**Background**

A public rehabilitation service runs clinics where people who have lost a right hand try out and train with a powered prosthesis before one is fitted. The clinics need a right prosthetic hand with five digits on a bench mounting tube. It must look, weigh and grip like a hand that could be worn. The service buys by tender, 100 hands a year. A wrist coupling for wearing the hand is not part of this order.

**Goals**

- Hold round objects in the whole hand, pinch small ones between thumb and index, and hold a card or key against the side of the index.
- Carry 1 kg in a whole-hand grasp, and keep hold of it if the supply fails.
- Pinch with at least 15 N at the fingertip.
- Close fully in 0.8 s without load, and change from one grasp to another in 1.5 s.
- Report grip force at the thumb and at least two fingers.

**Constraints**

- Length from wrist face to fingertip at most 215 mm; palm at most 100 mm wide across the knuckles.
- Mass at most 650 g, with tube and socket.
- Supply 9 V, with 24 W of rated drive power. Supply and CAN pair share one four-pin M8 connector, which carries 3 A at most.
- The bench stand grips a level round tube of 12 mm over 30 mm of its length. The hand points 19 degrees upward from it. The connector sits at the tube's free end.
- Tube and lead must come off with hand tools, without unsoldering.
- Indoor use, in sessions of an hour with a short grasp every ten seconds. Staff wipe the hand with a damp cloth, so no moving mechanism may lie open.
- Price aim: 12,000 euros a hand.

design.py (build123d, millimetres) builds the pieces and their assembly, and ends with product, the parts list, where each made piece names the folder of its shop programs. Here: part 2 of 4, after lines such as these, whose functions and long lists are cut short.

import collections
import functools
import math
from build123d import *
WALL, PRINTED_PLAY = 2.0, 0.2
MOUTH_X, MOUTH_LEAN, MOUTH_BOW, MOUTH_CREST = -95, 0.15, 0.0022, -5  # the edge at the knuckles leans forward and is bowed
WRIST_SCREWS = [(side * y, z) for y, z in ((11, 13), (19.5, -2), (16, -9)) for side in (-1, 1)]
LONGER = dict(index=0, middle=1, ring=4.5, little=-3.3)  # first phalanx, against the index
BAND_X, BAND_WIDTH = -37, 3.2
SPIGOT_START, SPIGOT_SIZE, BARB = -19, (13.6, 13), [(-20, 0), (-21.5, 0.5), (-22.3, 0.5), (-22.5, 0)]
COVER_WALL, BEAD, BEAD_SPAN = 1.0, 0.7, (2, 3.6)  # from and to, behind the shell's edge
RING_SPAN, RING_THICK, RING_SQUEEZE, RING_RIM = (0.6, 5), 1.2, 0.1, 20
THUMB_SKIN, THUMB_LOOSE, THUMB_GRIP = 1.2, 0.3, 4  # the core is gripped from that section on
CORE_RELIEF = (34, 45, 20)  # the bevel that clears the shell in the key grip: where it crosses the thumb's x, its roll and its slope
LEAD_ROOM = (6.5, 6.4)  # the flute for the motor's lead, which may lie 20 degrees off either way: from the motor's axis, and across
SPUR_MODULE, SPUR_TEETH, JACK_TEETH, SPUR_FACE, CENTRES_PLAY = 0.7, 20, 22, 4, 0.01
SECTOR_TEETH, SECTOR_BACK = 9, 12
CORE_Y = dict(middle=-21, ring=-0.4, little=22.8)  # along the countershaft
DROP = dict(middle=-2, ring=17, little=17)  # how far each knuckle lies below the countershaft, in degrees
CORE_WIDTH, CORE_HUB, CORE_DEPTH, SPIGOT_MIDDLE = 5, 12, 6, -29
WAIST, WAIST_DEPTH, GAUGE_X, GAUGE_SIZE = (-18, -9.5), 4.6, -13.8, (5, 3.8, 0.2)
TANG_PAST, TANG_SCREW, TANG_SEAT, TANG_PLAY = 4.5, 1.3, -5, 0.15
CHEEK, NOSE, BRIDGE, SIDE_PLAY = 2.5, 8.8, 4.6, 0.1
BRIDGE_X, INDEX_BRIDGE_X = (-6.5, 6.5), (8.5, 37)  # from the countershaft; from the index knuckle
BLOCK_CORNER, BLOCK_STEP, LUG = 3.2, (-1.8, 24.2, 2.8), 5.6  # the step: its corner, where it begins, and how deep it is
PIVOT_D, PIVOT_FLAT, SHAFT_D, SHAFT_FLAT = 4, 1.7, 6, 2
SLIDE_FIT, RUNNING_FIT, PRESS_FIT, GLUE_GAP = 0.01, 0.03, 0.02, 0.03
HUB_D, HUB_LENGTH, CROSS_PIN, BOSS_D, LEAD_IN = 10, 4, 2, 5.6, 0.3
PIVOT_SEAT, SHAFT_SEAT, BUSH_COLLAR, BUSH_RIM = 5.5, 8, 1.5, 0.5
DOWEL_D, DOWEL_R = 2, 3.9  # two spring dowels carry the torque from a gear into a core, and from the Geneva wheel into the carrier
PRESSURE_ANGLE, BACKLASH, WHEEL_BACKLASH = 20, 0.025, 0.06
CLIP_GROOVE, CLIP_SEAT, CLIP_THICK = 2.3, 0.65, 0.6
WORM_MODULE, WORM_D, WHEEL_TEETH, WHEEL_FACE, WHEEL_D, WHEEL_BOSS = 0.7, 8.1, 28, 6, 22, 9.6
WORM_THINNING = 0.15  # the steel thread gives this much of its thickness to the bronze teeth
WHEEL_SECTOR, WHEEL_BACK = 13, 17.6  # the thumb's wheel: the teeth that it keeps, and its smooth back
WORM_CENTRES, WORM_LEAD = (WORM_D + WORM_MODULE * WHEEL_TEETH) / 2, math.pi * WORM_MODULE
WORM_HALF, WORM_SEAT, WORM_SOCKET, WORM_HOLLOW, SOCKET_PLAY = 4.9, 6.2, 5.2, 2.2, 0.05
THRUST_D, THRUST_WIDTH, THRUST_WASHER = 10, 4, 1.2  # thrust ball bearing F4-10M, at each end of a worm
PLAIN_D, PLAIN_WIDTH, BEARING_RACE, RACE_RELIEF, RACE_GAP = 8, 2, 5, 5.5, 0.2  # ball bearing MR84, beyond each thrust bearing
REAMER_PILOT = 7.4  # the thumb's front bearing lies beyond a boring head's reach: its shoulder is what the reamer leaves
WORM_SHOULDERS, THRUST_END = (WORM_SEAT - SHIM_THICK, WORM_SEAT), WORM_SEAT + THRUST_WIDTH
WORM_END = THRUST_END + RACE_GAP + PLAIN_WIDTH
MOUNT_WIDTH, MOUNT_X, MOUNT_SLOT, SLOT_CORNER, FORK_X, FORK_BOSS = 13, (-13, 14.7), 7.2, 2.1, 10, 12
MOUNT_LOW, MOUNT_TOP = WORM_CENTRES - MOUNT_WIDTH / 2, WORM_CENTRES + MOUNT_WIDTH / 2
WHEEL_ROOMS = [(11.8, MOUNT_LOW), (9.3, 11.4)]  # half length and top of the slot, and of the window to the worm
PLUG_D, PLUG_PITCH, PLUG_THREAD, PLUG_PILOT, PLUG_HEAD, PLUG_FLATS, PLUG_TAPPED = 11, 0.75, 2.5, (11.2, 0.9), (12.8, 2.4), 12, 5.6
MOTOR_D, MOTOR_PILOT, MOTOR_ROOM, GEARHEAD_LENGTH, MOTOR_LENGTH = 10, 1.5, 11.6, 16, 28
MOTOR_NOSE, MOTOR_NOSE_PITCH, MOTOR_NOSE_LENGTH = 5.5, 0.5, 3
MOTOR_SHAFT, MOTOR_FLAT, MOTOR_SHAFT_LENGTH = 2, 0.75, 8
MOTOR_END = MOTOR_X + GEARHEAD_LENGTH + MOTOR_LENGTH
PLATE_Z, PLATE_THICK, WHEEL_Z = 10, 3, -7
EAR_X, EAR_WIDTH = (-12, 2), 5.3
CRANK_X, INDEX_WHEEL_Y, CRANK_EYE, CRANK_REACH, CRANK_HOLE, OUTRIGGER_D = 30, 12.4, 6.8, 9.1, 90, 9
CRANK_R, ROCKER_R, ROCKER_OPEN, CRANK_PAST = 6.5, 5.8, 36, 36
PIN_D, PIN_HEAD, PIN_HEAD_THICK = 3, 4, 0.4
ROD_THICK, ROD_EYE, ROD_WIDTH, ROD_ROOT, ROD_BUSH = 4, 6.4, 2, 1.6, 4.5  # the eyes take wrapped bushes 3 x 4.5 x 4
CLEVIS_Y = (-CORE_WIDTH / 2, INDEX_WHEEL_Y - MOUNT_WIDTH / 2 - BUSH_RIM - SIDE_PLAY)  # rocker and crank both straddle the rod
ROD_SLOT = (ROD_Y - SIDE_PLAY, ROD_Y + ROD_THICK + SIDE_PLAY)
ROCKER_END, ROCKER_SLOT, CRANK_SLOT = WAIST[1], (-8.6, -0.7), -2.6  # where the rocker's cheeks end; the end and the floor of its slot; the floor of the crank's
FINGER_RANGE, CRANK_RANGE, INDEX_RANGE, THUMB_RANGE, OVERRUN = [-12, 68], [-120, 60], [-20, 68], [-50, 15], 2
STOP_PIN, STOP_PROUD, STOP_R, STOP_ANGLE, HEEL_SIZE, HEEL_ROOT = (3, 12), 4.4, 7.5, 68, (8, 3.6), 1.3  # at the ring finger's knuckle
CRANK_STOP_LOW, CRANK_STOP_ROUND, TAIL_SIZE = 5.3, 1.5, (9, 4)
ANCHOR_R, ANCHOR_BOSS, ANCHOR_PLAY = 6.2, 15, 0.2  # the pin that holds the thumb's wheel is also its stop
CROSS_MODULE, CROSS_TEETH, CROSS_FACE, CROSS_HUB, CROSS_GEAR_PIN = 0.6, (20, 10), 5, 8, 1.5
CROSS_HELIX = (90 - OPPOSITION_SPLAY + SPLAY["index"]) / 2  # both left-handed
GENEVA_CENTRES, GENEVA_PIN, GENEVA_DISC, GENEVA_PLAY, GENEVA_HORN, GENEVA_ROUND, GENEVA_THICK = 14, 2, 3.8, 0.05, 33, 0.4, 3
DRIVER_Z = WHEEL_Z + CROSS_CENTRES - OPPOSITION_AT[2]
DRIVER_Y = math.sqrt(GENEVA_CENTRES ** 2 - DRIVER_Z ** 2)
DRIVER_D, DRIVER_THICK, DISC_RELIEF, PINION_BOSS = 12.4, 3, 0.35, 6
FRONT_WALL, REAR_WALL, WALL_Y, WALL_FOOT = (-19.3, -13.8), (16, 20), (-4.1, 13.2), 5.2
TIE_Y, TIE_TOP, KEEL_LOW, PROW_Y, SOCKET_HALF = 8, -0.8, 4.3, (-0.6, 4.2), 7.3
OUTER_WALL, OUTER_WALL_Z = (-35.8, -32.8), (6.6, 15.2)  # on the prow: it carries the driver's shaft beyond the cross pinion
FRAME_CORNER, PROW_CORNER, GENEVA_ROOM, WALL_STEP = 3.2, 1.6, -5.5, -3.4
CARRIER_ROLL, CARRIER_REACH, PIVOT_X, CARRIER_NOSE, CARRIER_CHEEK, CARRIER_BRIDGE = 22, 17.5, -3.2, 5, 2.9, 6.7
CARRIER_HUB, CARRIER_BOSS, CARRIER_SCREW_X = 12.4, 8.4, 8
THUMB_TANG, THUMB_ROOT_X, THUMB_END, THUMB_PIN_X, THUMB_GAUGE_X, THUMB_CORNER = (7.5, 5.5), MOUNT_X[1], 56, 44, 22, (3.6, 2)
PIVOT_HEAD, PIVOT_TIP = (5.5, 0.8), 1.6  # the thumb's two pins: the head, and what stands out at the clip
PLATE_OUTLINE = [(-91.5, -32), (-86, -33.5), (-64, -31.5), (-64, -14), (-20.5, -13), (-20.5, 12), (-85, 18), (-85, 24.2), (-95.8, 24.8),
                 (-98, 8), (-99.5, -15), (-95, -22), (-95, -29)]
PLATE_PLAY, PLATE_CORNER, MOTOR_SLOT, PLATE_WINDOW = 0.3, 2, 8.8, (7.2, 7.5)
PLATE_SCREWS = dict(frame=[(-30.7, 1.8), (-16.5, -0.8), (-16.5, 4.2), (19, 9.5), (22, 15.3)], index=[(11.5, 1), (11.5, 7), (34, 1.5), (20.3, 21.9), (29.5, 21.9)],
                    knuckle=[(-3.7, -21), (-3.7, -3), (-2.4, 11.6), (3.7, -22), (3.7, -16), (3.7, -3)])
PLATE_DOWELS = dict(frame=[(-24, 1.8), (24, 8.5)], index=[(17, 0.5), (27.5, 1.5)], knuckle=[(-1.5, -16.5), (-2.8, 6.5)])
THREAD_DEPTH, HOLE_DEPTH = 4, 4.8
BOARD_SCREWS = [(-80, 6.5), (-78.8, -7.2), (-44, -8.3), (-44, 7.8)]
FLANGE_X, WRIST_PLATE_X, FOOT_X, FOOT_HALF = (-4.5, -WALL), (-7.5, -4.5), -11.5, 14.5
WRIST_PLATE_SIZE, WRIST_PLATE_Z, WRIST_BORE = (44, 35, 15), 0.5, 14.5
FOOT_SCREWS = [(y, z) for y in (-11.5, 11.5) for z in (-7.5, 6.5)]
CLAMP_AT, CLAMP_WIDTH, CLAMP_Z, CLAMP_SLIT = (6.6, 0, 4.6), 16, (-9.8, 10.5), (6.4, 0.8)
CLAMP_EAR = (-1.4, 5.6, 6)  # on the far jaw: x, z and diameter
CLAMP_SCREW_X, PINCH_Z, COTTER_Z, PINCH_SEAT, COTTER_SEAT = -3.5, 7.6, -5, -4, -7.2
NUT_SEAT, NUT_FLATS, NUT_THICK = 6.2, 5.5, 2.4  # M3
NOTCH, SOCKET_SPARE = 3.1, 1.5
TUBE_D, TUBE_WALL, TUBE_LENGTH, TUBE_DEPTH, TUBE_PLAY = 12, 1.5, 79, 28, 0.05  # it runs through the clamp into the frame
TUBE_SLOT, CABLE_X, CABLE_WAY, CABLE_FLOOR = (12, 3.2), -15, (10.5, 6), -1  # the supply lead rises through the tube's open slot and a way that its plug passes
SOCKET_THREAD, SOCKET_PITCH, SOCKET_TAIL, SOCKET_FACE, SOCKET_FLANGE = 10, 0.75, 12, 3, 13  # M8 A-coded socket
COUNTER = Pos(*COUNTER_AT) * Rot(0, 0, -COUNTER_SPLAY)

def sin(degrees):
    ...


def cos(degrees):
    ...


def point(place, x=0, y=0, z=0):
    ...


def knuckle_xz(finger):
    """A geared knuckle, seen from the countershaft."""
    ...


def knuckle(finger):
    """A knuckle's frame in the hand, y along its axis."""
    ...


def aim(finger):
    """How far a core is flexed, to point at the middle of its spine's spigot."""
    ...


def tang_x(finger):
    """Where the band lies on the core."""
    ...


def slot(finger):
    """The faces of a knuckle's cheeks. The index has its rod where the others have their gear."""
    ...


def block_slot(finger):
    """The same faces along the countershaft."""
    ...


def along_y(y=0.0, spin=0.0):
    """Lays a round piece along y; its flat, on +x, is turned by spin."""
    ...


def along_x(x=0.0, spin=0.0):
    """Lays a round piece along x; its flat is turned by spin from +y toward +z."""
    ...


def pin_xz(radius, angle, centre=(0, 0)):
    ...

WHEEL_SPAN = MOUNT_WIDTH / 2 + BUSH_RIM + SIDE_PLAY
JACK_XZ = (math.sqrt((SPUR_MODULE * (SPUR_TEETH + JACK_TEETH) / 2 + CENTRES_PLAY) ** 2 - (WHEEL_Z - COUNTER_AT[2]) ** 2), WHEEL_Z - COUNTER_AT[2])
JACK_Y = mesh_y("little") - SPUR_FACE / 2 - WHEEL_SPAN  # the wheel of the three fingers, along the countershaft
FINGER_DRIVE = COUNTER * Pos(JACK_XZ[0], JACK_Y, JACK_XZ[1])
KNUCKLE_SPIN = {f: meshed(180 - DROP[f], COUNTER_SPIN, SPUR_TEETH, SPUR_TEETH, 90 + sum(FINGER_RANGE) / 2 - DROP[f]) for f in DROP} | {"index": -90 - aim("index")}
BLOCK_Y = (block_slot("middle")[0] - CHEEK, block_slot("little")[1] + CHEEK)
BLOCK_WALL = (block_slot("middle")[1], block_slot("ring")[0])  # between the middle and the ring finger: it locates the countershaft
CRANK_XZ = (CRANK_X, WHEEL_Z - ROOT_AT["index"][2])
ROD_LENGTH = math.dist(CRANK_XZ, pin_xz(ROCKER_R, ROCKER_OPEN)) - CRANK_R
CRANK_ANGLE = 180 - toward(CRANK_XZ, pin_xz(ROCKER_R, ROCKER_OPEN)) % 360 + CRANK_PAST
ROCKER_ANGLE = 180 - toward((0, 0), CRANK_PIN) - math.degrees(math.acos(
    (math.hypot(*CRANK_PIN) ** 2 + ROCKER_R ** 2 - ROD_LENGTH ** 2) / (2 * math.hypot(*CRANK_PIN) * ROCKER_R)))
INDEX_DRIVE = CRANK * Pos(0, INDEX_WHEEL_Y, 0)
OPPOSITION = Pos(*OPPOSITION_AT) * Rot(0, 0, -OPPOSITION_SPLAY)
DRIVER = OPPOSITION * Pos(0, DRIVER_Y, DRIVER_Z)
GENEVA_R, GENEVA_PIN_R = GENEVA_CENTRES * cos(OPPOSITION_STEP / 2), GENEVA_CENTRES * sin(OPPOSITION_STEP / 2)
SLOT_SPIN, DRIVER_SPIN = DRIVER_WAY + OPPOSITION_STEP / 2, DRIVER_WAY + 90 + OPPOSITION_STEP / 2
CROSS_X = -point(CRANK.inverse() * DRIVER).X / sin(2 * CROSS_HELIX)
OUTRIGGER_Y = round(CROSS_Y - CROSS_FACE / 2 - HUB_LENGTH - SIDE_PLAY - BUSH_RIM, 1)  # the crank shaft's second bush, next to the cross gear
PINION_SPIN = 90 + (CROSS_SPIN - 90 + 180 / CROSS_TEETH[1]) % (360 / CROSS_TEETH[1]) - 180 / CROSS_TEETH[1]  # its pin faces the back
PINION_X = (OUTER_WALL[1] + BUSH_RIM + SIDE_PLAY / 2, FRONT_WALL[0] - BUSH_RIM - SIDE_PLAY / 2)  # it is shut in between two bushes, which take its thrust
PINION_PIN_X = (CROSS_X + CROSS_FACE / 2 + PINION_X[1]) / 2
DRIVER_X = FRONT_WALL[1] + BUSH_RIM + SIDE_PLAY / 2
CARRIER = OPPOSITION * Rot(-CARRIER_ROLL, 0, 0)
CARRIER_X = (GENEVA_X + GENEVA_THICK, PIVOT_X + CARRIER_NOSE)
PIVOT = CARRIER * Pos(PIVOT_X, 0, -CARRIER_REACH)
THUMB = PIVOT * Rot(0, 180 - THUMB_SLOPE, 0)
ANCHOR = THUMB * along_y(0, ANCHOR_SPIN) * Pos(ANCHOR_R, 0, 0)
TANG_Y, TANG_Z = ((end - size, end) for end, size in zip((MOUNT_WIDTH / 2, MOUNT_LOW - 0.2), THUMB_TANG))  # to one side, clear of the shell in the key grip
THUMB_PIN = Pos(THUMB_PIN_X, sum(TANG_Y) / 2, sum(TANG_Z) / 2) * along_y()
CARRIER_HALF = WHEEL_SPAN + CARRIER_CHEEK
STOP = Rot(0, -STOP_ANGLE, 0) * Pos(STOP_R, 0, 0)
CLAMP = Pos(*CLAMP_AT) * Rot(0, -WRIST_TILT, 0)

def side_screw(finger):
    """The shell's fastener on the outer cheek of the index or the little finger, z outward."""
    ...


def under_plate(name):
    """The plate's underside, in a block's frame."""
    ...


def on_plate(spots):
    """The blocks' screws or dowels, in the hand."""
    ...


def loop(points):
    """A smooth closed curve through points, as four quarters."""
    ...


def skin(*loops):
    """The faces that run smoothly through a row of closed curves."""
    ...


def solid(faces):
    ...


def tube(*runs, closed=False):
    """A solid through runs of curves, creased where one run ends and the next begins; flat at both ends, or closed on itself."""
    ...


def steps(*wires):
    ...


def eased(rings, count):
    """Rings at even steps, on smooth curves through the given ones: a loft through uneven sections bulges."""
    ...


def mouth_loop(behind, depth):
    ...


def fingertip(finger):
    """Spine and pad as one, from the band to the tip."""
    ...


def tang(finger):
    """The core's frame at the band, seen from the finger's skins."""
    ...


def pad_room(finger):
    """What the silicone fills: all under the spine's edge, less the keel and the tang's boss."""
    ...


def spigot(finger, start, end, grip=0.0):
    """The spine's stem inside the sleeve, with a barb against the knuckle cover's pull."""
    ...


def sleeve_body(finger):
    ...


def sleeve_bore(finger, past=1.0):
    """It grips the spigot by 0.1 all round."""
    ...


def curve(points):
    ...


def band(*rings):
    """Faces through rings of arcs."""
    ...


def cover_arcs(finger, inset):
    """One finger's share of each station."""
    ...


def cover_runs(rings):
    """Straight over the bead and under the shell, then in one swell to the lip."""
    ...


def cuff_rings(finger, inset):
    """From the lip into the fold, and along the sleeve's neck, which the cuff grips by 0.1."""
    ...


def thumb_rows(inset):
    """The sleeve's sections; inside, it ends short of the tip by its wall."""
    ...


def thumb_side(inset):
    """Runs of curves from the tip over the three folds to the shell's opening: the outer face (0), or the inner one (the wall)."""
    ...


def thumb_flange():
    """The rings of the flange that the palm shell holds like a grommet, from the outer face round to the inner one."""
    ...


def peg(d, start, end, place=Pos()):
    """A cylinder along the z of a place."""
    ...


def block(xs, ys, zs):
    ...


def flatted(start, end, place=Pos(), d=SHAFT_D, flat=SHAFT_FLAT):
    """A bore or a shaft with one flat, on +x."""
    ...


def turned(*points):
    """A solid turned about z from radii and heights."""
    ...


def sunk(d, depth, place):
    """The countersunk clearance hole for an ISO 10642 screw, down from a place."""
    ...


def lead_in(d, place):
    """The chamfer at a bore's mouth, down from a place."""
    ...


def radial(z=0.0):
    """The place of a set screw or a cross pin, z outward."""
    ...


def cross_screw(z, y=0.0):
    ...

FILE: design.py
def make_clamp():
    """A slit block on a flange that lies inside the wrist face."""
    with BuildPart() as jaw:
        add(block((-13, 0), (-CLAMP_WIDTH / 2, CLAMP_WIDTH / 2), CLAMP_Z))
        fillet(jaw.edges().filter_by(Axis.Y).group_by(Axis.Z)[-1].sort_by(Axis.X)[-1], 1.5)
        add(peg(CLAMP_EAR[2], CLAMP_SLIT[1] / 2, CLAMP_WIDTH / 2 - 1, Pos(CLAMP_EAR[0], 0, CLAMP_EAR[1]) * along_y()))
    with BuildPart() as clamp:
        add(CLAMP * jaw.part)
        split(bisect_by=Plane.YZ.offset(FLANGE_X[1]))
        with BuildSketch(Plane.YZ.offset(FLANGE_X[0])):
            with Locations((0, WRIST_PLATE_Z)):
                RectangleRounded(*WRIST_PLATE_SIZE)
            with Locations(*WRIST_SCREWS):
                Circle(1.15, mode=Mode.SUBTRACT)
        extrude(amount=FLANGE_X[1] - FLANGE_X[0])
        add(peg(TUBE_D + PRINTED_PLAY, -TUBE_DEPTH, 3, CLAMP * along_x()), mode=Mode.SUBTRACT)
        add(CLAMP * block((-CLAMP_SLIT[0], 1), (-CLAMP_SLIT[1] / 2, CLAMP_SLIT[1] / 2), (0, 12)), mode=Mode.SUBTRACT)
        for z, bore, far_bore, head, seat in ((PINCH_Z, 2.4, 1.76, 4.1, PINCH_SEAT), (COTTER_Z, 3.2, 3.2, 5.8, COTTER_SEAT)):
            add([peg(far_bore, 0, 9, cross_screw(z)), peg(bore, -9, 0, cross_screw(z)), peg(head, -9, seat, cross_screw(z))], mode=Mode.SUBTRACT)
        with BuildSketch(Plane(cross_screw(COTTER_Z, NUT_SEAT))):
            RegularPolygon((NUT_FLATS + PRINTED_PLAY) / 2, 6, major_radius=False)
        extrude(amount=NUT_THICK, mode=Mode.SUBTRACT)
    return clamp.part


TANG_SCREW_AT = Pos(-TANG_SCREW, 0, TANG_SEAT) * Rot(180, 0, 0)


def make_spine(finger):
    width, depth, screw = CORE_WIDTH / 2 + TANG_PLAY, CORE_DEPTH / 2, tang(finger) * TANG_SCREW_AT
    with BuildPart() as spine:
        add(fingertip(finger))
        add(pad_room(finger), mode=Mode.SUBTRACT)
        add(spigot(finger, SPIGOT_START, BAND_X - LONGER[finger] - 1.5))
        add(tang(finger) * block((-TANG_PAST - TANG_PLAY, 30), (-width, width), (-depth, depth + 2 * TANG_PLAY)), mode=Mode.SUBTRACT)
        add([peg(1.9, -3, 0, screw), peg(3.2, 0, 6, screw)], mode=Mode.SUBTRACT)
    return spine.part


def make_pad(finger):
    with BuildPart() as pad:
        add(fingertip(finger))
        add(pad_room(finger), mode=Mode.INTERSECT)
    return pad.part


def make_sleeve(finger):
    with BuildPart() as sleeve:
        add(sleeve_body(finger))
        add(sleeve_bore(finger), mode=Mode.SUBTRACT)
    return sleeve.part


def make_knuckle_cover(finger):
    outside, inside = cover_arcs(finger, 0), cover_arcs(finger, COVER_WALL)
    outer, inner = cuff_rings(finger, 0), cuff_rings(finger, COVER_WALL)
    faces = [face for pair in steps(*outer, *inner[::-1]) for face in band(*pair)] + band(outer[0][1::2], inner[0][1::2]) + band(outside[0], inside[0])
    for k in range(len(outside[0])):
        faces += cover_runs([[a[k], [a[k][-1], b[k][-1]], b[k][::-1], [b[k][0], a[k][0]]] for a, b in zip(outside, inside)])
    with BuildPart() as cover:
        add(solid(faces))
    return cover.part


def make_bead_ring():
    """It lies inside the four covers, and the shells squeeze their beads onto it. A rim at the back and at the palm stands in the shells' groove."""
    (front, rear), seat, step = RING_SPAN, WALL + COVER_WALL - RING_SQUEEZE, BEAD_SPAN[1] + 0.1
    rim, bore = WALL - BEAD + PRINTED_PLAY, seat + RING_THICK

    def hoop(*section):
        rings = [mouth_loop(*place) for place in section]
        return tube(*steps(*rings, rings[0]), closed=True)
    with BuildPart() as sides:
        add(hoop((step - 0.2, 0), (rear + 1, 0), (rear + 1, bore + 1), (step - 0.2, bore + 1)))
        add(block((2 * MOUTH_X, 0), (-RING_RIM, RING_RIM), (-30, 30)), mode=Mode.SUBTRACT)
    with BuildPart() as ring:
        add(hoop((front, seat + 0.4), (front + 0.8, seat), (step, seat), (step, rim), (rear, rim), (rear, bore), (front, bore)))
        add(sides.part, mode=Mode.SUBTRACT)
    return ring.part


def make_thumb_cover():
    outside, inside = thumb_side(0), thumb_side(THUMB_SKIN)
    tips = [Face(Wire(side[0][0])) for side in (outside, inside)]
    with BuildPart() as cover:
        add(solid([face for run in outside + steps(*thumb_flange()) + inside for face in skin(*run)] + tips))
    return cover.part


def make_thumb_core():
    """It sits on the thumb's tang and clears the motor. The cover grips its tip by 0.1, and slides on the rest."""
    axis = Pos(0, 0, WORM_CENTRES) * along_x()
    rows = thumb_rows(THUMB_SKIN + THUMB_LOOSE)[1:THUMB_GRIP] + thumb_rows(THUMB_SKIN - 0.1)[THUMB_GRIP:]
    with BuildPart() as core:
        add(THUMB.inverse() * tube([loop(ring) for ring in eased(rows, 13)[::-1]]))
        split(bisect_by=Plane(Pos(CORE_RELIEF[0], 0, 0) * Rot(-CORE_RELIEF[1], 0, 0) * Rot(0, CORE_RELIEF[2], 0)))
        add(block((0, THUMB_END + 0.5), *((low - 0.1, high + 0.1) for low, high in (TANG_Y, TANG_Z))), mode=Mode.SUBTRACT)
        add(peg(MOTOR_ROOM, 0, MOTOR_END + 1, axis), mode=Mode.SUBTRACT)
        add(peg(LEAD_ROOM[1], 0, MOTOR_END + 1, axis * Pos(-LEAD_ROOM[0], 0, 0)), mode=Mode.SUBTRACT)
        add(peg(DOWEL_D + PRINTED_PLAY, -20, 20, THUMB_PIN), mode=Mode.SUBTRACT)
    return core.part


# ---- Structure

def make_plate():
    """The worm housings and their motors stand in slots on both sides of its spine."""
    barrel = (MOUNT_X[0] - PLATE_PLAY, MOUNT_X[1] + PLUG_HEAD[1] + 2 * PLATE_PLAY), MOUNT_WIDTH / 2 + PLATE_PLAY
    with BuildPart() as plate:
        with BuildSketch() as outline:
            Polygon(*PLATE_OUTLINE, align=None)
            fillet(outline.vertices(), PLATE_CORNER)
            for (start, end), half in (barrel, ((0, MOTOR_END + 2), MOTOR_SLOT / 2)):
                with Locations(*[drive * Pos((start + end) / 2, 0, -WHEEL_Z) for drive in (INDEX_DRIVE, FINGER_DRIVE)]):
                    RectangleRounded(end - start, 2 * half, 2 * PLATE_PLAY, mode=Mode.SUBTRACT)
            with Locations(Pos(0, 0, -DRIVER.position.Z) * DRIVER * Pos(DRIVER_X + DRIVER_THICK, 0)):  # for the Geneva driver
                RectangleRounded(*PLATE_WINDOW, 2 * PLATE_PLAY, mode=Mode.SUBTRACT)
            with Locations(*BOARD_SCREWS, *on_plate(PLATE_DOWELS)):
                Circle(1, mode=Mode.SUBTRACT)
        extrude(amount=PLATE_THICK, dir=(0, 0, 1))
        add([sunk(2, PLATE_THICK, Pos(*p, PLATE_THICK)) for p in on_plate(PLATE_SCREWS)], mode=Mode.SUBTRACT)
    return plate.part


def plate_holes(name):
    """A block's tapped and reamed holes under the carrier plate, each with its drill's hole under it."""
    top = under_plate(name)
    holes = [(p, size) for p in PLATE_SCREWS[name] for size in ((2, THREAD_DEPTH), (1.6, HOLE_DEPTH))] + [(p, size) for p in PLATE_DOWELS[name] for size in ((DOWEL_D, THREAD_DEPTH), (DOWEL_D - 0.1, HOLE_DEPTH))]
    return [peg(d, top - depth, top, Pos(*p)) for p, (d, depth) in holes]


def make_frame():
    """Two walls for the thumb's axis with a tie between them, a prow under the plate with a third wall for the driver, and the foot with the tube's socket."""
    top, wrist = under_plate("frame"), OPPOSITION.inverse()
    foot = [tuple(point(wrist, x, y))[:2] for x, y in ((FOOT_X - 9, -SOCKET_HALF), (FOOT_X, -SOCKET_HALF), (FOOT_X, -FOOT_HALF), (WRIST_PLATE_X[0], -FOOT_HALF),
                                                     (WRIST_PLATE_X[0], FOOT_HALF), (FOOT_X, FOOT_HALF), (FOOT_X, SOCKET_HALF), (FOOT_X - 10, SOCKET_HALF))]
    prow = [(FRONT_WALL[0], PROW_Y[0]), (FRONT_WALL[0], PROW_Y[1]), (OUTER_WALL[1], PROW_Y[1])]
    waist = [(FRONT_WALL[1], TIE_Y), (REAR_WALL[0], TIE_Y), (REAR_WALL[1], foot[0][1])]
    with BuildPart() as frame:
        with BuildSketch(Plane.XY.offset(-WALL_FOOT)) as plan:
            Polygon((OUTER_WALL[0], PROW_Y[0]), prow[0], (FRONT_WALL[0], WALL_Y[0]), (FRONT_WALL[1], WALL_Y[0]), *waist[:2], (REAR_WALL[0], -WALL_FOOT),
                    (REAR_WALL[1], -WALL_FOOT), waist[2], *foot, (REAR_WALL[0], WALL_Y[1]), (FRONT_WALL[0], WALL_Y[1]), *prow[1:],
                    (OUTER_WALL[1], WALL_Y[1]), (OUTER_WALL[0], WALL_Y[1]), align=None)
            for corners, radius in ((waist + [foot[1], foot[6]], FRAME_CORNER), (prow, PROW_CORNER)):
                fillet([plan.vertices().sort_by_distance(p)[0] for p in corners], radius)
        extrude(amount=top + WALL_FOOT)
        add(block((FRONT_WALL[1], GENEVA_ROOM), (-10, 20), (TIE_TOP, top)), mode=Mode.SUBTRACT)  # for the Geneva wheel
        add(block((GENEVA_ROOM, REAR_WALL[0]), (-10, 20), (KEEL_LOW, top)), mode=Mode.SUBTRACT)
        add(block((REAR_WALL[0], REAR_WALL[1] + 6), (-10, foot[0][1]), (KEEL_LOW, top)), mode=Mode.SUBTRACT)  # under the index motor
        add(block((OUTER_WALL[0], FRONT_WALL[0]), (-10, 20), (-WALL_FOOT, KEEL_LOW)), mode=Mode.SUBTRACT)  # for the crank shaft
        add([block((OUTER_WALL[0], CROSS_X), (PROW_Y[1], 20), span) for span in ((KEEL_LOW, OUTER_WALL_Z[0]), (OUTER_WALL_Z[1], top))], mode=Mode.SUBTRACT)  # for the cross gear, and a screw of the board
        add(block((FRONT_WALL[0] - 5, FRONT_WALL[1]), (-10, WALL_STEP), (KEEL_LOW, top)), mode=Mode.SUBTRACT)  # beside the index worm's housing
        add([peg(PIVOT_SEAT, FRONT_WALL[0], REAR_WALL[1], along_x()), peg(PIVOT_SEAT - 0.2, REAR_WALL[0], REAR_WALL[1] + 0.5, along_x()),
             peg(PIVOT_SEAT, OUTER_WALL[0], FRONT_WALL[1], Pos(0, DRIVER_Y, DRIVER_Z) * along_x())], mode=Mode.SUBTRACT)
        add(plate_holes("frame"), mode=Mode.SUBTRACT)
        add([peg(2.5, FOOT_X - 1, 0, wrist * Pos(0, *p) * along_x()) for p in FOOT_SCREWS], mode=Mode.SUBTRACT)
        add(peg(TUBE_D + TUBE_PLAY, -TUBE_DEPTH, 0, wrist * CLAMP * along_x()), mode=Mode.SUBTRACT)
        with BuildSketch(Plane(wrist * Pos(CABLE_X, 0, CABLE_FLOOR))):
            SlotOverall(*CABLE_WAY, rotation=90)
        extrude(amount=PLATE_Z - CABLE_FLOOR, mode=Mode.SUBTRACT)
    return frame.part


def make_wrist_plate():
    with BuildPart() as plate:
        with BuildSketch():
            with Locations((0, WRIST_PLATE_Z)):
                RectangleRounded(*WRIST_PLATE_SIZE)
                Circle(WRIST_BORE / 2, mode=Mode.SUBTRACT)
            with Locations(*WRIST_SCREWS):
                Circle(1, mode=Mode.SUBTRACT)
        extrude(amount=(thick := WRIST_PLATE_X[1] - WRIST_PLATE_X[0]))
        add([sunk(2.5, thick, Pos(*p, thick)) for p in FOOT_SCREWS], mode=Mode.SUBTRACT)
    return plate.part


def make_tube():
    """The display tube: an open slot for the supply lead, a notch for the cotter screw, and the socket's thread at the far end."""
    r, bore, notch = TUBE_D / 2, TUBE_D / 2 - TUBE_WALL, TUBE_DEPTH + CLAMP_SCREW_X
    with BuildPart() as piece:
        add(turned((bore, 0), (r - LEAD_IN, 0), (r, LEAD_IN), (r, TUBE_LENGTH), (SOCKET_THREAD / 2, TUBE_LENGTH),
                   (SOCKET_THREAD / 2, TUBE_LENGTH - SOCKET_TAIL - SOCKET_SPARE), (bore, TUBE_LENGTH - SOCKET_TAIL - SOCKET_SPARE)))
        add(block((-r, r), (-r, COTTER_Z + NOTCH / 2), (notch - NOTCH / 2, notch + NOTCH / 2)), mode=Mode.SUBTRACT)
        with BuildSketch(Plane.XZ):
            SlotOverall(2 * TUBE_SLOT[0], TUBE_SLOT[1], rotation=90)
        extrude(amount=-r, mode=Mode.SUBTRACT)
    return piece.part


def hull(*circles):
    """The outline round circles (x, y, radius) that are listed anticlockwise; a radius of 0 is a corner."""
    touch = []
    for (x0, y0, r0), (x1, y1, r1) in zip(circles, circles[1:] + circles[:1]):
        way = math.degrees(math.atan2(y1 - y0, x1 - x0) - math.acos((r0 - r1) / math.hypot(x1 - x0, y1 - y0)))
        touch.append((way, Vector(x0 + r0 * cos(way), y0 + r0 * sin(way)), Vector(x1 + r1 * cos(way), y1 + r1 * sin(way))))
    edges = []
    for (x, y, r), (before, _, start), (after, end, onward) in zip(circles, touch[-1:] + touch[:-1], touch):
        if r:
            middle = before + (after - before) % 360 / 2
            edges.append(Edge.make_three_point_arc(start, (x + r * cos(middle), y + r * sin(middle)), end))
        edges.append(Edge.make_line(end, onward))
    return Face(Wire(edges))


def slab(face, y0, y1):
    """An outline drawn in x and z, from y0 to y1."""
    return Solid.extrude(Plane.XZ.offset(-y0) * face, (0, y1 - y0, 0))


def rounded(sketch, corners, radius):
    """A sketch with its corners nearest to some points filleted."""
    return sketch.face().fillet_2d(radius, [sketch.face().vertices().sort_by_distance(p)[0] for p in corners])


def lug(finger, origin=(0, 0)):
    """The outline of the lug for the shell's fastener, on a finger's outer cheek."""
    x, _, z = side_screw(finger).position + Vector(origin[0], 0, origin[1])
    return hull((x - 10, z, LUG / 2), (x, z, LUG / 2))

def make_knuckle_block():
    """Three forks, the countershaft's seats and the worm's housing in one piece, so that all bores are reamed parallel."""
    top, (front, rear), middle = under_plate("knuckle"), BRIDGE_X, BLOCK_WALL[1] - CHEEK
    (x, z), seat, step = knuckle_xz("middle"), CHEEK + 0.1, (front, knuckle_xz("middle")[1] + NOSE / 2 + 0.5)
    nose, drive = (*knuckle_xz("ring"), NOSE / 2), COUNTER.inverse() * FINGER_DRIVE
    with BuildSketch() as radial_side:
        add(hull((x, z, NOSE / 2), (0, 0, rear), (rear, step[1], 0), (*step, 0)))
        Polygon(step, (rear, step[1]), (rear, top), (front, top), align=None)
    with BuildSketch() as housing:
        end = JACK_XZ[0] + MOUNT_X[1]
        add(hull(nose, (*JACK_XZ, FORK_BOSS / 2), (end, JACK_XZ[1] + MOUNT_LOW, 0), (end, top, 0), (front, top, 0)))
        with Locations((end, JACK_XZ[1] + MOUNT_TOP)):
            Rectangle(MOUNT_X[1] - MOUNT_X[0], MOUNT_WIDTH, align=Align.MAX)
    with BuildPart() as piece:
        add(slab(rounded(radial_side.sketch, [step], BLOCK_CORNER), BLOCK_Y[0], middle))
        for corner, high, span in ((front, top, (middle, BLOCK_STEP[1])), (BLOCK_STEP[0], top - BLOCK_STEP[2], (BLOCK_STEP[1], BLOCK_Y[1]))):  # lower under the shell's corner
            add(slab(hull(nose, (0, 0, rear), (rear, high, 0), (corner, high, 0)), *span))
        add(slab(lug("little", knuckle_xz("little")), BLOCK_Y[1] - CHEEK, BLOCK_Y[1]))
        add([block((-20, 20), block_slot(f), (-12, top - BRIDGE)) for f in DROP], mode=Mode.SUBTRACT)
        add(slab(housing.face(), JACK_Y - MOUNT_WIDTH / 2, JACK_Y + MOUNT_WIDTH / 2))
        add([drive * cut for cut in (worm_room(), *wheel_seats(1))], mode=Mode.SUBTRACT)
        for finger, span in (("middle", (BLOCK_Y[0], BLOCK_WALL[0] + seat)), ("ring", (BLOCK_WALL[1] - seat, BLOCK_Y[1]))):
            place = Pos(knuckle_xz(finger)[0], 0, knuckle_xz(finger)[1]) * along_y()
            add([peg(PIVOT_SEAT, *span, place), peg(PIVOT_SEAT - 0.2, span[0] - 0.5, span[1] + 0.5, place)], mode=Mode.SUBTRACT)
        stop = COUNTER.inverse() * knuckle("ring") * STOP * along_y(-CORE_Y["ring"])
        add([peg(STOP_PIN[0] + GLUE_GAP, CORE_Y["ring"], CORE_Y["little"], stop), peg(STOP_PIN[0] + 1, CORE_Y["little"], BLOCK_Y[1], stop)], mode=Mode.SUBTRACT)
        add([peg(SHAFT_SEAT, *BLOCK_Y, along_y()), peg(2, -CHEEK, 0, COUNTER.inverse() * knuckle("little") * side_screw("little"))], mode=Mode.SUBTRACT)
        add(plate_holes("knuckle"), mode=Mode.SUBTRACT)
    return piece.part


def core_hub(finger):
    """The core's hub, timed to the gear row: the set screw on x, the dowels on y."""
    return along_y(0, KNUCKLE_SPIN[finger] + aim(finger))


def dowel_pair():
    return [Pos(0, side * DOWEL_R, 0) for side in (-1, 1)]


def rocker_xz():
    return pin_xz(ROCKER_R, ROCKER_ANGLE - aim("index"))


def rocker_side():
    return hull((0, 0, CORE_HUB / 2), (ROCKER_END, CORE_DEPTH / 2, 0), (ROCKER_END, -CORE_DEPTH / 2, 0), (*rocker_xz(), ROD_EYE / 2))


def make_core(finger):
    """Hub, measuring waist and tang. The index root is also the rocker of its linkage; the ring finger's two heels meet the stop pin."""
    end = tang_x(finger) - TANG_PAST
    with BuildPart() as core:
        with BuildSketch(Plane.XZ) as outline:
            Polygon((0, CORE_DEPTH / 2), (end + 0.6, CORE_DEPTH / 2), (end, CORE_DEPTH / 2 - 0.6), (end, 0.6 - CORE_DEPTH / 2),
                    (end + 0.6, -CORE_DEPTH / 2), (0, -CORE_DEPTH / 2), align=None)
            Circle(CORE_HUB / 2)
            if finger == "ring":
                aside = math.degrees(math.asin((HEEL_SIZE[1] + STOP_PIN[0]) / 2 / STOP_R)) + OVERRUN
                for side, travel in zip((1, -1), FINGER_RANGE):
                    with PolarLocations(HEEL_SIZE[0] / 2, 1, STOP_ANGLE + side * aside - travel - aim(finger)):
                        RectangleRounded(*HEEL_SIZE, 0.8)
                fillet([v for v in outline.vertices() if v.X > -CORE_HUB / 3 and abs(math.hypot(v.X, v.Y) - CORE_HUB / 2) < 0.01 and abs(v.Y) > 0.01], HEEL_ROOT)
            with Locations(*[(sum(WAIST) / 2, side * (WAIST_DEPTH / 2 + 1.5)) for side in (-1, 1)]):
                SlotOverall(WAIST[1] - WAIST[0], 3, mode=Mode.SUBTRACT)
        extrude(amount=CORE_WIDTH / 2, both=True)
        if finger == "index":
            add(slab(rocker_side(), *CLEVIS_Y))
            with BuildSketch(Plane.XY.offset(ROCKER_SLOT[1])):
                with Locations((ROCKER_SLOT[0] + CORE_HUB, sum(ROD_SLOT) / 2)):
                    RectangleRounded(2 * CORE_HUB, ROD_SLOT[1] - ROD_SLOT[0], PROW_CORNER)
            extrude(amount=-CORE_HUB, mode=Mode.SUBTRACT)
            add(peg(PIN_D, *CLEVIS_Y, Pos(rocker_xz()[0], 0, rocker_xz()[1]) * along_y()), mode=Mode.SUBTRACT)
        add([peg(PIVOT_D, -3, 6, along_y()), peg(2, 1, 7, core_hub(finger) * radial()), peg(1.6, -9, 0, Pos(tang_x(finger), 0, 0) * TANG_SCREW_AT)], mode=Mode.SUBTRACT)
        if finger in DROP:
            add([peg(DOWEL_D, -3, 3, core_hub(finger) * place) for place in dowel_pair()], mode=Mode.SUBTRACT)
    return core.part


def housing_side():
    """The barrel for the worm, over the fork for the wheel."""
    with BuildSketch() as side:
        add(hull((0, 0, FORK_BOSS / 2), (FORK_X, MOUNT_LOW, 0), (-FORK_X, MOUNT_LOW, 0)))
        Polygon((MOUNT_X[0], MOUNT_LOW), (MOUNT_X[1], MOUNT_LOW), (MOUNT_X[1], MOUNT_TOP), (MOUNT_X[0], MOUNT_TOP), align=None)
    return slab(rounded(side.sketch, [(x, MOUNT_LOW) for x in (-FORK_X, FORK_X)], SLOT_CORNER), -MOUNT_WIDTH / 2, MOUNT_WIDTH / 2)


WORM_BORES = [(PLAIN_D, -WORM_END), (THRUST_D, -THRUST_END), (PLUG_D, MOUNT_X[1] - PLUG_TAPPED), (PLUG_PILOT[0], MOUNT_X[1] - PLUG_PILOT[1] - 0.1)]


def worm_room(relief=RACE_RELIEF):
    """What is cut out of each housing: the wheel's slot, and the worm's stepped bore, which is open toward the motor."""
    with BuildPart() as room:
        for length, top in WHEEL_ROOMS:
            with BuildSketch(Plane.XY.offset(top)):
                RectangleRounded(2 * length, MOUNT_SLOT, SLOT_CORNER)
            extrude(amount=-20)
        add([peg(d, start, MOUNT_X[1], Pos(0, 0, WORM_CENTRES) * along_x()) for d, start in [(relief, MOUNT_X[0]), *WORM_BORES]])
    return room.part


def wheel_seats(side, far=MOUNT_WIDTH / 2):
    """The seats of a wheel's bushes: the large one on the side where its torque leaves."""
    place = along_y() * Rot(90 - 90 * side, 0, 0)
    return [peg(SHAFT_SEAT, 0, MOUNT_WIDTH / 2, place), lead_in(SHAFT_SEAT, place * Pos(0, 0, MOUNT_WIDTH / 2)),
            peg(PIVOT_SEAT, -far, 0, place), lead_in(PIVOT_SEAT, place * Pos(0, 0, -far) * Rot(180, 0, 0))]


def crank_stop():
    """The rounded corner of the lug over the crank, which its tail meets."""
    return INDEX_BRIDGE_X[1] - CRANK_X - CRANK_STOP_ROUND, CRANK_STOP_LOW + CRANK_STOP_ROUND


def make_index_support():
    """The index's fork and its worm housing in one piece, which closes the rod's pull. A lug stops the crank at both ends."""
    top, (front, rear), (y0, y1), drive = under_plate("index"), INDEX_BRIDGE_X, slot("index"), knuckle("index").inverse() * INDEX_DRIVE
    flank = 180 + CRANK_ANGLE + CRANK_RANGE[0] - OVERRUN - math.degrees(math.acos((HUB_D - CRANK_EYE) / 2 / CRANK_R))  # the way that it faces at the stop
    stop = CRANK_X + (HUB_D / 2 + CRANK_STOP_ROUND - crank_stop()[1] * sin(flank)) / cos(flank) - CRANK_STOP_ROUND
    low, under = CRANK_XZ[1] + CRANK_STOP_LOW, top - BRIDGE
    x, _, z = side_screw("index").position
    heel, inner = (x - 1, z - 2, LUG / 2 + 1), y0 - CHEEK + SHAFTS["knuckle"].length
    with BuildSketch() as side:
        add(hull((0, 0, NOSE / 2), heel, (x + LUG / 2, under, 0), (x + LUG / 2, top, 0), (front, top, 0)))
        Polygon((x, under), (stop, under), (stop, low), (rear, low), (rear, top), (x, top), align=None)
        fillet([side.vertices().sort_by_distance(p)[0] for p in ((x + LUG / 2, under), (stop, under))], SLOT_CORNER)
        fillet([side.vertices().sort_by_distance((corner, low))[0] for corner in (stop, rear)], CRANK_STOP_ROUND)
    with BuildPart() as support:
        add([slab(side.face(), y0 - CHEEK, inner), drive * housing_side()])
        add(slab(hull(heel, (*CRANK_XZ, FORK_BOSS / 2)), y1, inner))
        add(block([CRANK_X + x for x in EAR_X], (side_y := INDEX_WHEEL_Y + MOUNT_WIDTH / 2, side_y + EAR_WIDTH), (under, top)))
        add(peg(OUTRIGGER_D, INDEX_WHEEL_Y, OUTRIGGER_Y, Pos(CRANK_XZ[0], 0, CRANK_XZ[1]) * along_y()))
        add([block((-9, x + LUG), (y0, y1), (-9, under)), block((-9, front), (y0, y1), (-9, top))], mode=Mode.SUBTRACT)
        add([drive * cut for cut in (worm_room(), *wheel_seats(-1, OUTRIGGER_Y - INDEX_WHEEL_Y))], mode=Mode.SUBTRACT)
        add([peg(PIVOT_SEAT, -12, 12, along_y()), peg(2, -CHEEK, 0, side_screw("index")), *plate_holes("index")], mode=Mode.SUBTRACT)
        add(peg(2.5, under, top, Pos(*tuple(point(knuckle("index").inverse(), *BOARD_SCREWS[1]))[:2])), mode=Mode.SUBTRACT)  # under a screw of the board
    return support.part


def make_thumb_body():
    """The worm's housing, drawn out into a tang beside the motor. The ends of a notch in its cheeks stop on the wheel's pin."""
    sweep, half = (THUMB_RANGE[1] - THUMB_RANGE[0]) / 2 + OVERRUN - math.degrees(ANCHOR_PLAY / 2 / ANCHOR_R), MOUNT_WIDTH / 2
    root = THUMB_ROOT_X + 2 * FRAME_CORNER
    with BuildSketch() as side:
        add(hull((0, 0, ANCHOR_BOSS / 2), (root, TANG_Z[0], 0), (MOUNT_X[1], TANG_Z[1], 0), (MOUNT_X[1], MOUNT_TOP, 0), (MOUNT_X[0] + THUMB_CORNER[0], MOUNT_TOP, 0),
                 (MOUNT_X[0], MOUNT_TOP - THUMB_CORNER[1], 0), (MOUNT_X[0], MOUNT_LOW + 1, 0)))
        Polygon((0, TANG_Z[0]), (THUMB_END - 0.6, TANG_Z[0]), (THUMB_END, TANG_Z[0] + 0.6), (THUMB_END, TANG_Z[1] - 0.6), (THUMB_END - 0.6, TANG_Z[1]), (0, TANG_Z[1]), align=None)
        SlotArc(Edge.make_circle(ANCHOR_R, start_angle=270 - sweep, end_angle=270 + sweep), PIVOT_D + ANCHOR_PLAY, mode=Mode.SUBTRACT)
    with BuildPart() as body:
        with BuildSketch(Plane.YZ):
            add(hull((0, WORM_CENTRES, half), (-half, -ANCHOR_BOSS, 0), (half, -ANCHOR_BOSS, 0)))
        extrude(amount=THUMB_END, both=True)
        add(slab(side.face(), -half, half), mode=Mode.INTERSECT)
        with BuildSketch():
            with Locations((THUMB_ROOT_X + THUMB_END / 2, TANG_Y[0] - 5)):
                RectangleRounded(THUMB_END + 0.8, 10, FRAME_CORNER)
        extrude(amount=TANG_Z[1], both=True, mode=Mode.SUBTRACT)
        add([worm_room(REAMER_PILOT), peg(PIVOT_SEAT, -half, half, along_y()), peg(DOWEL_D, -half, half, THUMB_PIN)], mode=Mode.SUBTRACT)
        add([lead_in(PIVOT_SEAT, along_y(y * half) * Rot(90 - y * 90, 0, 0)) for y in (-1, 1)], mode=Mode.SUBTRACT)
    return body.part


def make_carrier():
    """It turns on the opposition axis, and holds the thumb's pivot and the pin of its worm wheel in its fork."""
    outer, (front, rear), (x, _, z) = CARRIER_HALF, CARRIER_X, (CARRIER.inverse() * ANCHOR).position
    with BuildSketch() as side:
        add(hull((PIVOT_X, -CARRIER_REACH, CARRIER_NOSE), (rear, -CARRIER_BRIDGE, 0), (front, -CARRIER_BRIDGE, 0), (x, z, PIVOT_D)))
        Polygon((front, -CARRIER_BRIDGE), (rear, -CARRIER_BRIDGE), (rear, CARRIER_HUB), (front, CARRIER_HUB), align=None)
    with BuildPart() as carrier:
        with BuildSketch(Plane.YZ):
            add(hull((0, 0, CARRIER_HUB / 2), (-outer, 1 - CARRIER_BRIDGE, 0), (-outer, -25, 0), (outer, -25, 0), (outer, 1 - CARRIER_BRIDGE, 0)))
            with Locations((0, -CARRIER_BRIDGE - 15)):
                RectangleRounded(2 * WHEEL_SPAN, 30, SLOT_CORNER, mode=Mode.SUBTRACT)
        extrude(amount=15, both=True)
        add(slab(side.face(), -outer, outer), mode=Mode.INTERSECT)
        add(peg(CARRIER_BOSS, rear, REAR_WALL[0] - BUSH_RIM - SIDE_PLAY, along_x()))
        add([peg(PIVOT_D, -15, 20, along_x()), *(peg(PIVOT_D, -outer, outer, CARRIER.inverse() * place) for place in (PIVOT * along_y(), ANCHOR))], mode=Mode.SUBTRACT)
        add([peg(2, 1, 6, CARRIER_SCREW), *(peg(d, front, front + depth, along_x(0, SLOT_SPIN + CARRIER_ROLL) * place) for place in dowel_pair()
                                            for d, depth in ((DOWEL_D, THREAD_DEPTH), (DOWEL_D - 0.1, HOLE_DEPTH)))], mode=Mode.SUBTRACT)
    return carrier.part


CARRIER_SCREW = along_x(0, -90) * radial(CARRIER_SCREW_X)
CLIP_Z = CARRIER_HALF + SIDE_PLAY / 2


def make_thumb_dowel():
    """A headed pin with a groove for a clip, a push fit in carrier and wheel."""
    r, (head, high), end = (PIVOT_D - SLIDE_FIT) / 2, PIVOT_HEAD, CARRIER_HALF + PIVOT_TIP
    with BuildPart() as pin:
        add(turned((0, end), (r - LEAD_IN, end), (r, end - LEAD_IN), (r, CLIP_Z + CLIP_SEAT), (CLIP_GROOVE / 2, CLIP_Z + CLIP_SEAT), (CLIP_GROOVE / 2, CLIP_Z), (r, CLIP_Z),
                   (r, -CARRIER_HALF), (head / 2, -CARRIER_HALF), (head / 2, -CARRIER_HALF - high), (0, -CARRIER_HALF - high)))
    return pin.part


# ---- Gears

def teeth(module, count, face, helix=0.0, backlash=BACKLASH):
    """An involute gear about z, with a tooth on +x in the middle of its face."""
    r = module * count / 2 / cos(helix)
    pressure = math.atan(math.tan(math.radians(PRESSURE_ANGLE)) / cos(helix))
    base, tip, root = r * math.cos(pressure), r + module, r - 1.25 * module
    unwound = lambda at: math.tan(a := math.acos(min(base / at, 1))) - a
    half = lambda at: math.degrees(math.pi / 2 / count - backlash / 2 / r / cos(helix) + unwound(r) - unwound(at))
    twist, foot = math.degrees(face * math.tan(math.radians(helix)) / r), max(base, root + 0.1)
    edges = []
    for k in range(count):
        at = lambda radius, side, k=k: Vector(radius, 0, -face / 2).rotate(Axis.Z, 360 * k / count + side * half(radius) - twist / 2)
        flanks = [[at(radius, side) for radius in (foot, (2 * foot + tip) / 3, tip)] for side in (-1, 1)]
        edges += [Edge.make_line(at(root, -1), flanks[0][0]), Edge.make_three_point_arc(*flanks[0]), Edge.make_line(flanks[0][2], flanks[1][2]),
                  Edge.make_three_point_arc(*flanks[1][::-1]), Edge.make_line(flanks[1][0], at(root, 1)), Edge.make_line(at(root, 1), at(root, -1, k + 1))]
    if helix:
        return Solid.extrude_linear_with_rotation(Face(Wire(edges)), (0, 0, -face / 2), (0, 0, face), twist)
    return Solid.extrude(Face(Wire(edges)), (0, 0, face))


def make_knuckle_gear():
    """A sector on +x, dowelled to the side of its core. The rest is smooth, where the knuckle cover lies on it."""
    half = 180 * SECTOR_TEETH / SPUR_TEETH
    with BuildPart() as gear:
        with BuildSketch():
            Circle(SECTOR_BACK / 2)
            Polygon((0, 0), *[(2 * SECTOR_BACK * cos(a), 2 * SECTOR_BACK * sin(a)) for a in (-half, 0, half)], align=None)
        extrude(amount=SPUR_FACE, both=True)
        add(teeth(SPUR_MODULE, SPUR_TEETH, SPUR_FACE), mode=Mode.INTERSECT)
        add([peg(PIVOT_D, -3, 3), *(peg(DOWEL_D, -3, 3, Rot(0, 0, 90) * place) for place in dowel_pair())], mode=Mode.SUBTRACT)
    return gear.part


def hub_pin(face):
    return radial((face + HUB_LENGTH) / 2)


def make_hub_gear(module, count, face, helix=0.0, hub=HUB_D, bore=SHAFT_D, pin=CROSS_PIN):
    """A gear with a hub, which is pinned across its shaft."""
    with BuildPart() as gear:
        add(teeth(module, count, face, helix))
        add(peg(hub, face / 2, face / 2 + HUB_LENGTH))
        add([peg(bore, -8, 8), peg(pin, -hub, hub, hub_pin(face))], mode=Mode.SUBTRACT)
    return gear.part


def make_pinion():
    return make_hub_gear(SPUR_MODULE, SPUR_TEETH, SPUR_FACE)


def make_jack_gear():
    return make_hub_gear(SPUR_MODULE, JACK_TEETH, SPUR_FACE)


def make_cross_gear():
    return make_hub_gear(CROSS_MODULE, CROSS_TEETH[0], CROSS_FACE, -CROSS_HELIX, CROSS_HUB, PIVOT_D, CROSS_GEAR_PIN)


def make_cross_pinion():
    with BuildPart() as pinion:
        add(teeth(CROSS_MODULE, CROSS_TEETH[1], CROSS_FACE, -CROSS_HELIX))
        add(peg(PINION_BOSS, *(x - CROSS_X for x in PINION_X)))
        add([peg(PIVOT_D, -8, 12), peg(CROSS_GEAR_PIN, -PINION_BOSS, PINION_BOSS, radial(PINION_PIN_X - CROSS_X))], mode=Mode.SUBTRACT)
    return pinion.part


WORM_TIP, WORM_ROOT, HOB_TIP = (WORM_D / 2 + depth * WORM_MODULE for depth in (1, -1.25, 1.25))
WORM_NECK, WHEEL_R, THROAT_R = WORM_ROOT - 0.025, WORM_CENTRES - WORM_D / 2, WORM_D / 2 - WORM_MODULE


def worm_gap(radius):
    """The width of the worm's groove."""
    return WORM_LEAD / 2 + WORM_THINNING + 2 * (radius - WORM_D / 2) * math.tan(math.radians(PRESSURE_ANGLE))


def wheel_flank(z, side):
    """One side of a wheel's tooth gap, z off its middle, from the root outward: what the worm's thread leaves as it rolls through there."""
    tip, root = (math.sqrt(r * r - z * z) - WORM_D / 2 for r in (WORM_TIP, HOB_TIP))  # below the pitch line
    rise, points = WORM_LEAD / 2 / math.pi, []
    for k in range(5):
        depth = tip + (WHEEL_R - WHEEL_D / 2 - tip) * k / 4
        r = math.hypot(y := WORM_D / 2 + depth, z)
        thread = side * (WORM_LEAD - worm_gap(r) + WHEEL_BACKLASH) / 2 + rise * math.atan2(z, y)
        aside = depth / (side * math.tan(math.radians(PRESSURE_ANGLE)) * y / r + rise * z / r ** 2)
        if not k:
            points.append(Vector(WHEEL_R - root, 0, z).rotate(Axis.Z, math.degrees(thread / WHEEL_R)))
        points.append(Vector(WHEEL_R - depth, aside, z).rotate(Axis.Z, math.degrees((thread - aside) / WHEEL_R)))
    return points


def wheel_gap():
    """The gap on +x."""
    sections = []
    for k in range(-3, 4):
        a, b = (wheel_flank(k * (WHEEL_FACE / 2 + 0.1) / 3, side) for side in (-1, 1))
        sections.append(Wire([Edge.make_line(*a[:2]), curve(a[1:]), Edge.make_line(a[-1], b[-1]), curve(b[:0:-1]), Edge.make_line(b[1], b[0]), Edge.make_line(b[0], a[0])]))
    return Solid.make_loft(sections)


def make_wheel(anchored=False):
    """A palm wheel sits on a deep flat, with a set screw through teeth that never mesh; the thumb's is a sector, held by a pin beside its pivot."""
    boss, gap, half = WHEEL_BACK if anchored else WHEEL_BOSS, wheel_gap(), 180 * WHEEL_SECTOR / WHEEL_TEETH
    with BuildPart() as wheel:
        with BuildSketch(Plane.XZ):
            Rectangle(WHEEL_D / 2, WHEEL_FACE, align=(Align.MIN, Align.CENTER))
            Rectangle(boss / 2, MOUNT_SLOT - SIDE_PLAY, align=(Align.MIN, Align.CENTER))
            with Locations((WORM_CENTRES, 0)):
                Circle(THROAT_R, mode=Mode.SUBTRACT)
        revolve(axis=Axis.Z)
        for first in (0.5, 1.5):
            add([Rot(0, 0, 360 * (first + k) / WHEEL_TEETH) * gap for k in range(0, WHEEL_TEETH, 2)], mode=Mode.SUBTRACT)
        if anchored:
            with BuildSketch():
                Circle(WHEEL_BACK / 2)
                Polygon((0, 0), *[(-WHEEL_D * cos(a), WHEEL_D * sin(a)) for a in (-half, 0, half)], align=None)
            extrude(amount=MOUNT_SLOT, both=True, mode=Mode.INTERSECT)
            add([peg(PIVOT_D, -4, 4, Pos(x, 0, 0)) for x in (0, ANCHOR_R)], mode=Mode.SUBTRACT)
        else:
            add([flatted(-4, 4), peg(2, 1, 12, radial())], mode=Mode.SUBTRACT)
    return wheel.part


def make_worm():
    """Single start, right hand, between its two journals; the motor's shaft floats in the socket, which passes torque only. The rest is hollow, for the broach.
    The rear shoulder leaves room for the shim. The hard flanks are polished rather than ground"""
    journal, end, neck = (PIVOT_D - SLIDE_FIT) / 2, WORM_END, WORM_NECK
    rear, front = ([(journal - 0.2, end), (journal, end - 0.2), (journal, shoulder), (neck, shoulder), (neck, WORM_HALF), (WORM_TIP, WORM_HALF)] for shoulder in WORM_SHOULDERS)
    section = [(r, 0, way * worm_gap(r) / 2) for r, way in ((WORM_ROOT, -1), (WORM_TIP + 0.2, -1), (WORM_TIP + 0.2, 1), (WORM_ROOT, 1))]
    groove = Solid.sweep(Face(Wire.make_polygon(section)), Edge.make_helix(WORM_LEAD, WORM_LEAD, WORM_D / 2), is_frenet=True)
    with BuildPart() as worm:
        add(Rot(0, 0, 100) * turned((0, end), *rear, *[(r, -z) for r, z in front[::-1]], (0, -end)))
        for k in range(-3, 3):
            add(Pos(0, 0, k * WORM_LEAD) * groove, mode=Mode.SUBTRACT)
        add([flatted(end - WORM_SOCKET, end, Pos(), MOTOR_SHAFT + SOCKET_PLAY, MOTOR_FLAT + SOCKET_PLAY / 2), peg(WORM_HOLLOW, -end, end - WORM_SOCKET)], mode=Mode.SUBTRACT)
    return worm.part


PLUG_NECK = MOUNT_X[1] - THRUST_END
PLUG_OUTSIDE = [(PLUG_D / 2, 0), (PLUG_D / 2, PLUG_THREAD), (PLUG_D / 2 - 0.55, PLUG_THREAD), (PLUG_D / 2 - 0.55, PLUG_NECK - PLUG_PILOT[1]),
                ((PLUG_PILOT[0] - 2 * SLIDE_FIT) / 2, PLUG_NECK - PLUG_PILOT[1]), ((PLUG_PILOT[0] - 2 * SLIDE_FIT) / 2, PLUG_NECK),
                (PLUG_HEAD[0] / 2, PLUG_NECK), (PLUG_HEAD[0] / 2, PLUG_NECK + PLUG_HEAD[1])]


def make_plug():
    """M11 x 0.75, with a pilot and two flats. It shuts in the worm, holds its rear bearing."""
    end, seat = PLUG_NECK + PLUG_HEAD[1], RACE_GAP + PLAIN_WIDTH
    with BuildPart() as plug:
        add(turned((PLAIN_D / 2, 0), *PLUG_OUTSIDE, (MOTOR_D / 2 + SLIDE_FIT, end), (MOTOR_D / 2 + SLIDE_FIT, end - MOTOR_PILOT),
                   (MOTOR_NOSE / 2, end - MOTOR_PILOT), (MOTOR_NOSE / 2, seat), (PLAIN_D / 2, seat)))
        add([block((-7, 7), sorted((side * PLUG_FLATS / 2, side * 7)), (PLUG_NECK, end)) for side in (-1, 1)], mode=Mode.SUBTRACT)
    return plug.part


# ---- Index linkage and Geneva drive

CRANK_PIN_AT = Rot(0, 0, 180 - CRANK_HOLE) * radial()


def make_crank():
    """A clevis. Its flank meets the support's lug at one end of the travel, and its tail at the other."""
    x, z = crank_stop()
    tail = 180 + math.degrees(math.atan2(z, x) - math.asin((TAIL_SIZE[1] / 2 + CRANK_STOP_ROUND) / math.hypot(x, z))) - CRANK_ANGLE - CRANK_RANGE[1] - OVERRUN
    with BuildPart() as crank:
        with BuildSketch(Plane.XY.offset(CLEVIS_Y[0])) as outline:
            add(hull((0, 0, HUB_D / 2), (-CRANK_R, 0, CRANK_EYE / 2)))
            Circle(CRANK_REACH, mode=Mode.INTERSECT)
            with PolarLocations(TAIL_SIZE[0] / 2, 1, 180 - tail):
                RectangleRounded(*TAIL_SIZE, 0.8)
            fillet([v for v in outline.vertices() if v.Y > 0 < v.X and abs(math.hypot(v.X, v.Y) - HUB_D / 2) < 0.01], CRANK_STOP_ROUND + 0.1)
            with Locations((-CRANK_R, 0)):
                Circle(PIN_D / 2, mode=Mode.SUBTRACT)
        extrude(amount=CLEVIS_Y[1] - CLEVIS_Y[0])
        add([block((-HUB_D, CRANK_SLOT), (-HUB_D, HUB_D), ROD_SLOT), peg(SHAFT_D, *CLEVIS_Y), peg(CROSS_PIN, -HUB_D, HUB_D, CRANK_PIN_AT)], mode=Mode.SUBTRACT)
    return crank.part


def make_rod():
    with BuildPart() as rod:
        with BuildSketch() as outline:
            Rectangle(ROD_LENGTH, ROD_WIDTH, align=(Align.MIN, Align.CENTER))
            with Locations((0, 0), (ROD_LENGTH, 0)):
                Circle(ROD_EYE / 2)
            fillet(outline.vertices().filter_by(lambda v: abs(v.Y) > 0.01), ROD_ROOT)
            with Locations((0, 0), (ROD_LENGTH, 0)):
                Circle(ROD_BUSH / 2, mode=Mode.SUBTRACT)
        extrude(amount=ROD_THICK)
    return rod.part


# The link pin's radius, start and end: it is pressed into the cheek under its head, and slips through the bush and the other cheek
LINK_PIN = [((PIN_D + PRESS_FIT) / 2, CLEVIS_Y[0], ROD_SLOT[0]), ((PIN_D - 2 * SLIDE_FIT) / 2, ROD_SLOT[0], CLEVIS_Y[1])]


def make_link_pin():
    (r, _, tip), top = LINK_PIN[1], CLEVIS_Y[0] - PIN_HEAD_THICK
    side = [(radius, z) for radius, *ends in LINK_PIN for z in ends]
    with BuildPart() as pin:
        add(turned((0, top), (PIN_HEAD / 2, top), (PIN_HEAD / 2, CLEVIS_Y[0]), *side[:-1], (r, tip - 0.2), (r - 0.2, tip), (0, tip)))
    return pin.part


BUSHES = {name: (bore, seat - GLUE_GAP, seat + BUSH_COLLAR, BUSH_RIM, CHEEK)  # bore, outside, flange, its thickness, length in the seat
          for name, bore, seat in (("knuckle", PIVOT_D, PIVOT_SEAT), ("thumb", PIVOT_D + 0.02, PIVOT_SEAT), ("shaft", SHAFT_D, SHAFT_SEAT))}  # the thumb turns on a close-fitting pin


def make_bush(name):
    bore, d, flange, rim, length = BUSHES[name]
    with BuildPart() as bush:
        add(turned((bore / 2, -rim), (flange / 2, -rim), (flange / 2, 0), (d / 2, 0), (d / 2, length - LEAD_IN), (d / 2 - 0.15, length), (bore / 2, length)))
    return bush.part


DRIVER_END = OUTER_WALL[1] - CHEEK - DRIVER_X
DRIVER_PIN_AT = Rot(0, 0, PINION_SPIN - DRIVER_SPIN) * radial(PINION_PIN_X - DRIVER_X)  # it times the pinion

def make_driver():
    """Shaft, plate, pin and locking disc in one hard piece. The disc is hollowed where the slotted wheel passes."""
    r = (PIVOT_D - RUNNING_FIT) / 2
    with BuildPart() as driver:
        add(turned((0, DRIVER_END), (r - LEAD_IN, DRIVER_END), (r, DRIVER_END + LEAD_IN), (r, 0), (DRIVER_D / 2, 0), (DRIVER_D / 2, DRIVER_THICK), (0, DRIVER_THICK)))
        with BuildSketch(Plane.XY.offset(DRIVER_THICK)) as disc:
            Circle(GENEVA_DISC / 2)
            with Locations((GENEVA_CENTRES, 0)):
                Circle(GENEVA_R + DISC_RELIEF, mode=Mode.SUBTRACT)
            fillet(disc.vertices().filter_by(lambda v: abs(v.Y) > 1), GENEVA_ROUND)
            with Locations((GENEVA_PIN_R, 0)):
                Circle(GENEVA_PIN / 2)
        extrude(amount=GENEVA_THICK)
        add(peg(CROSS_GEAR_PIN, -PIVOT_D, PIVOT_D, DRIVER_PIN_AT), mode=Mode.SUBTRACT)
    return driver.part
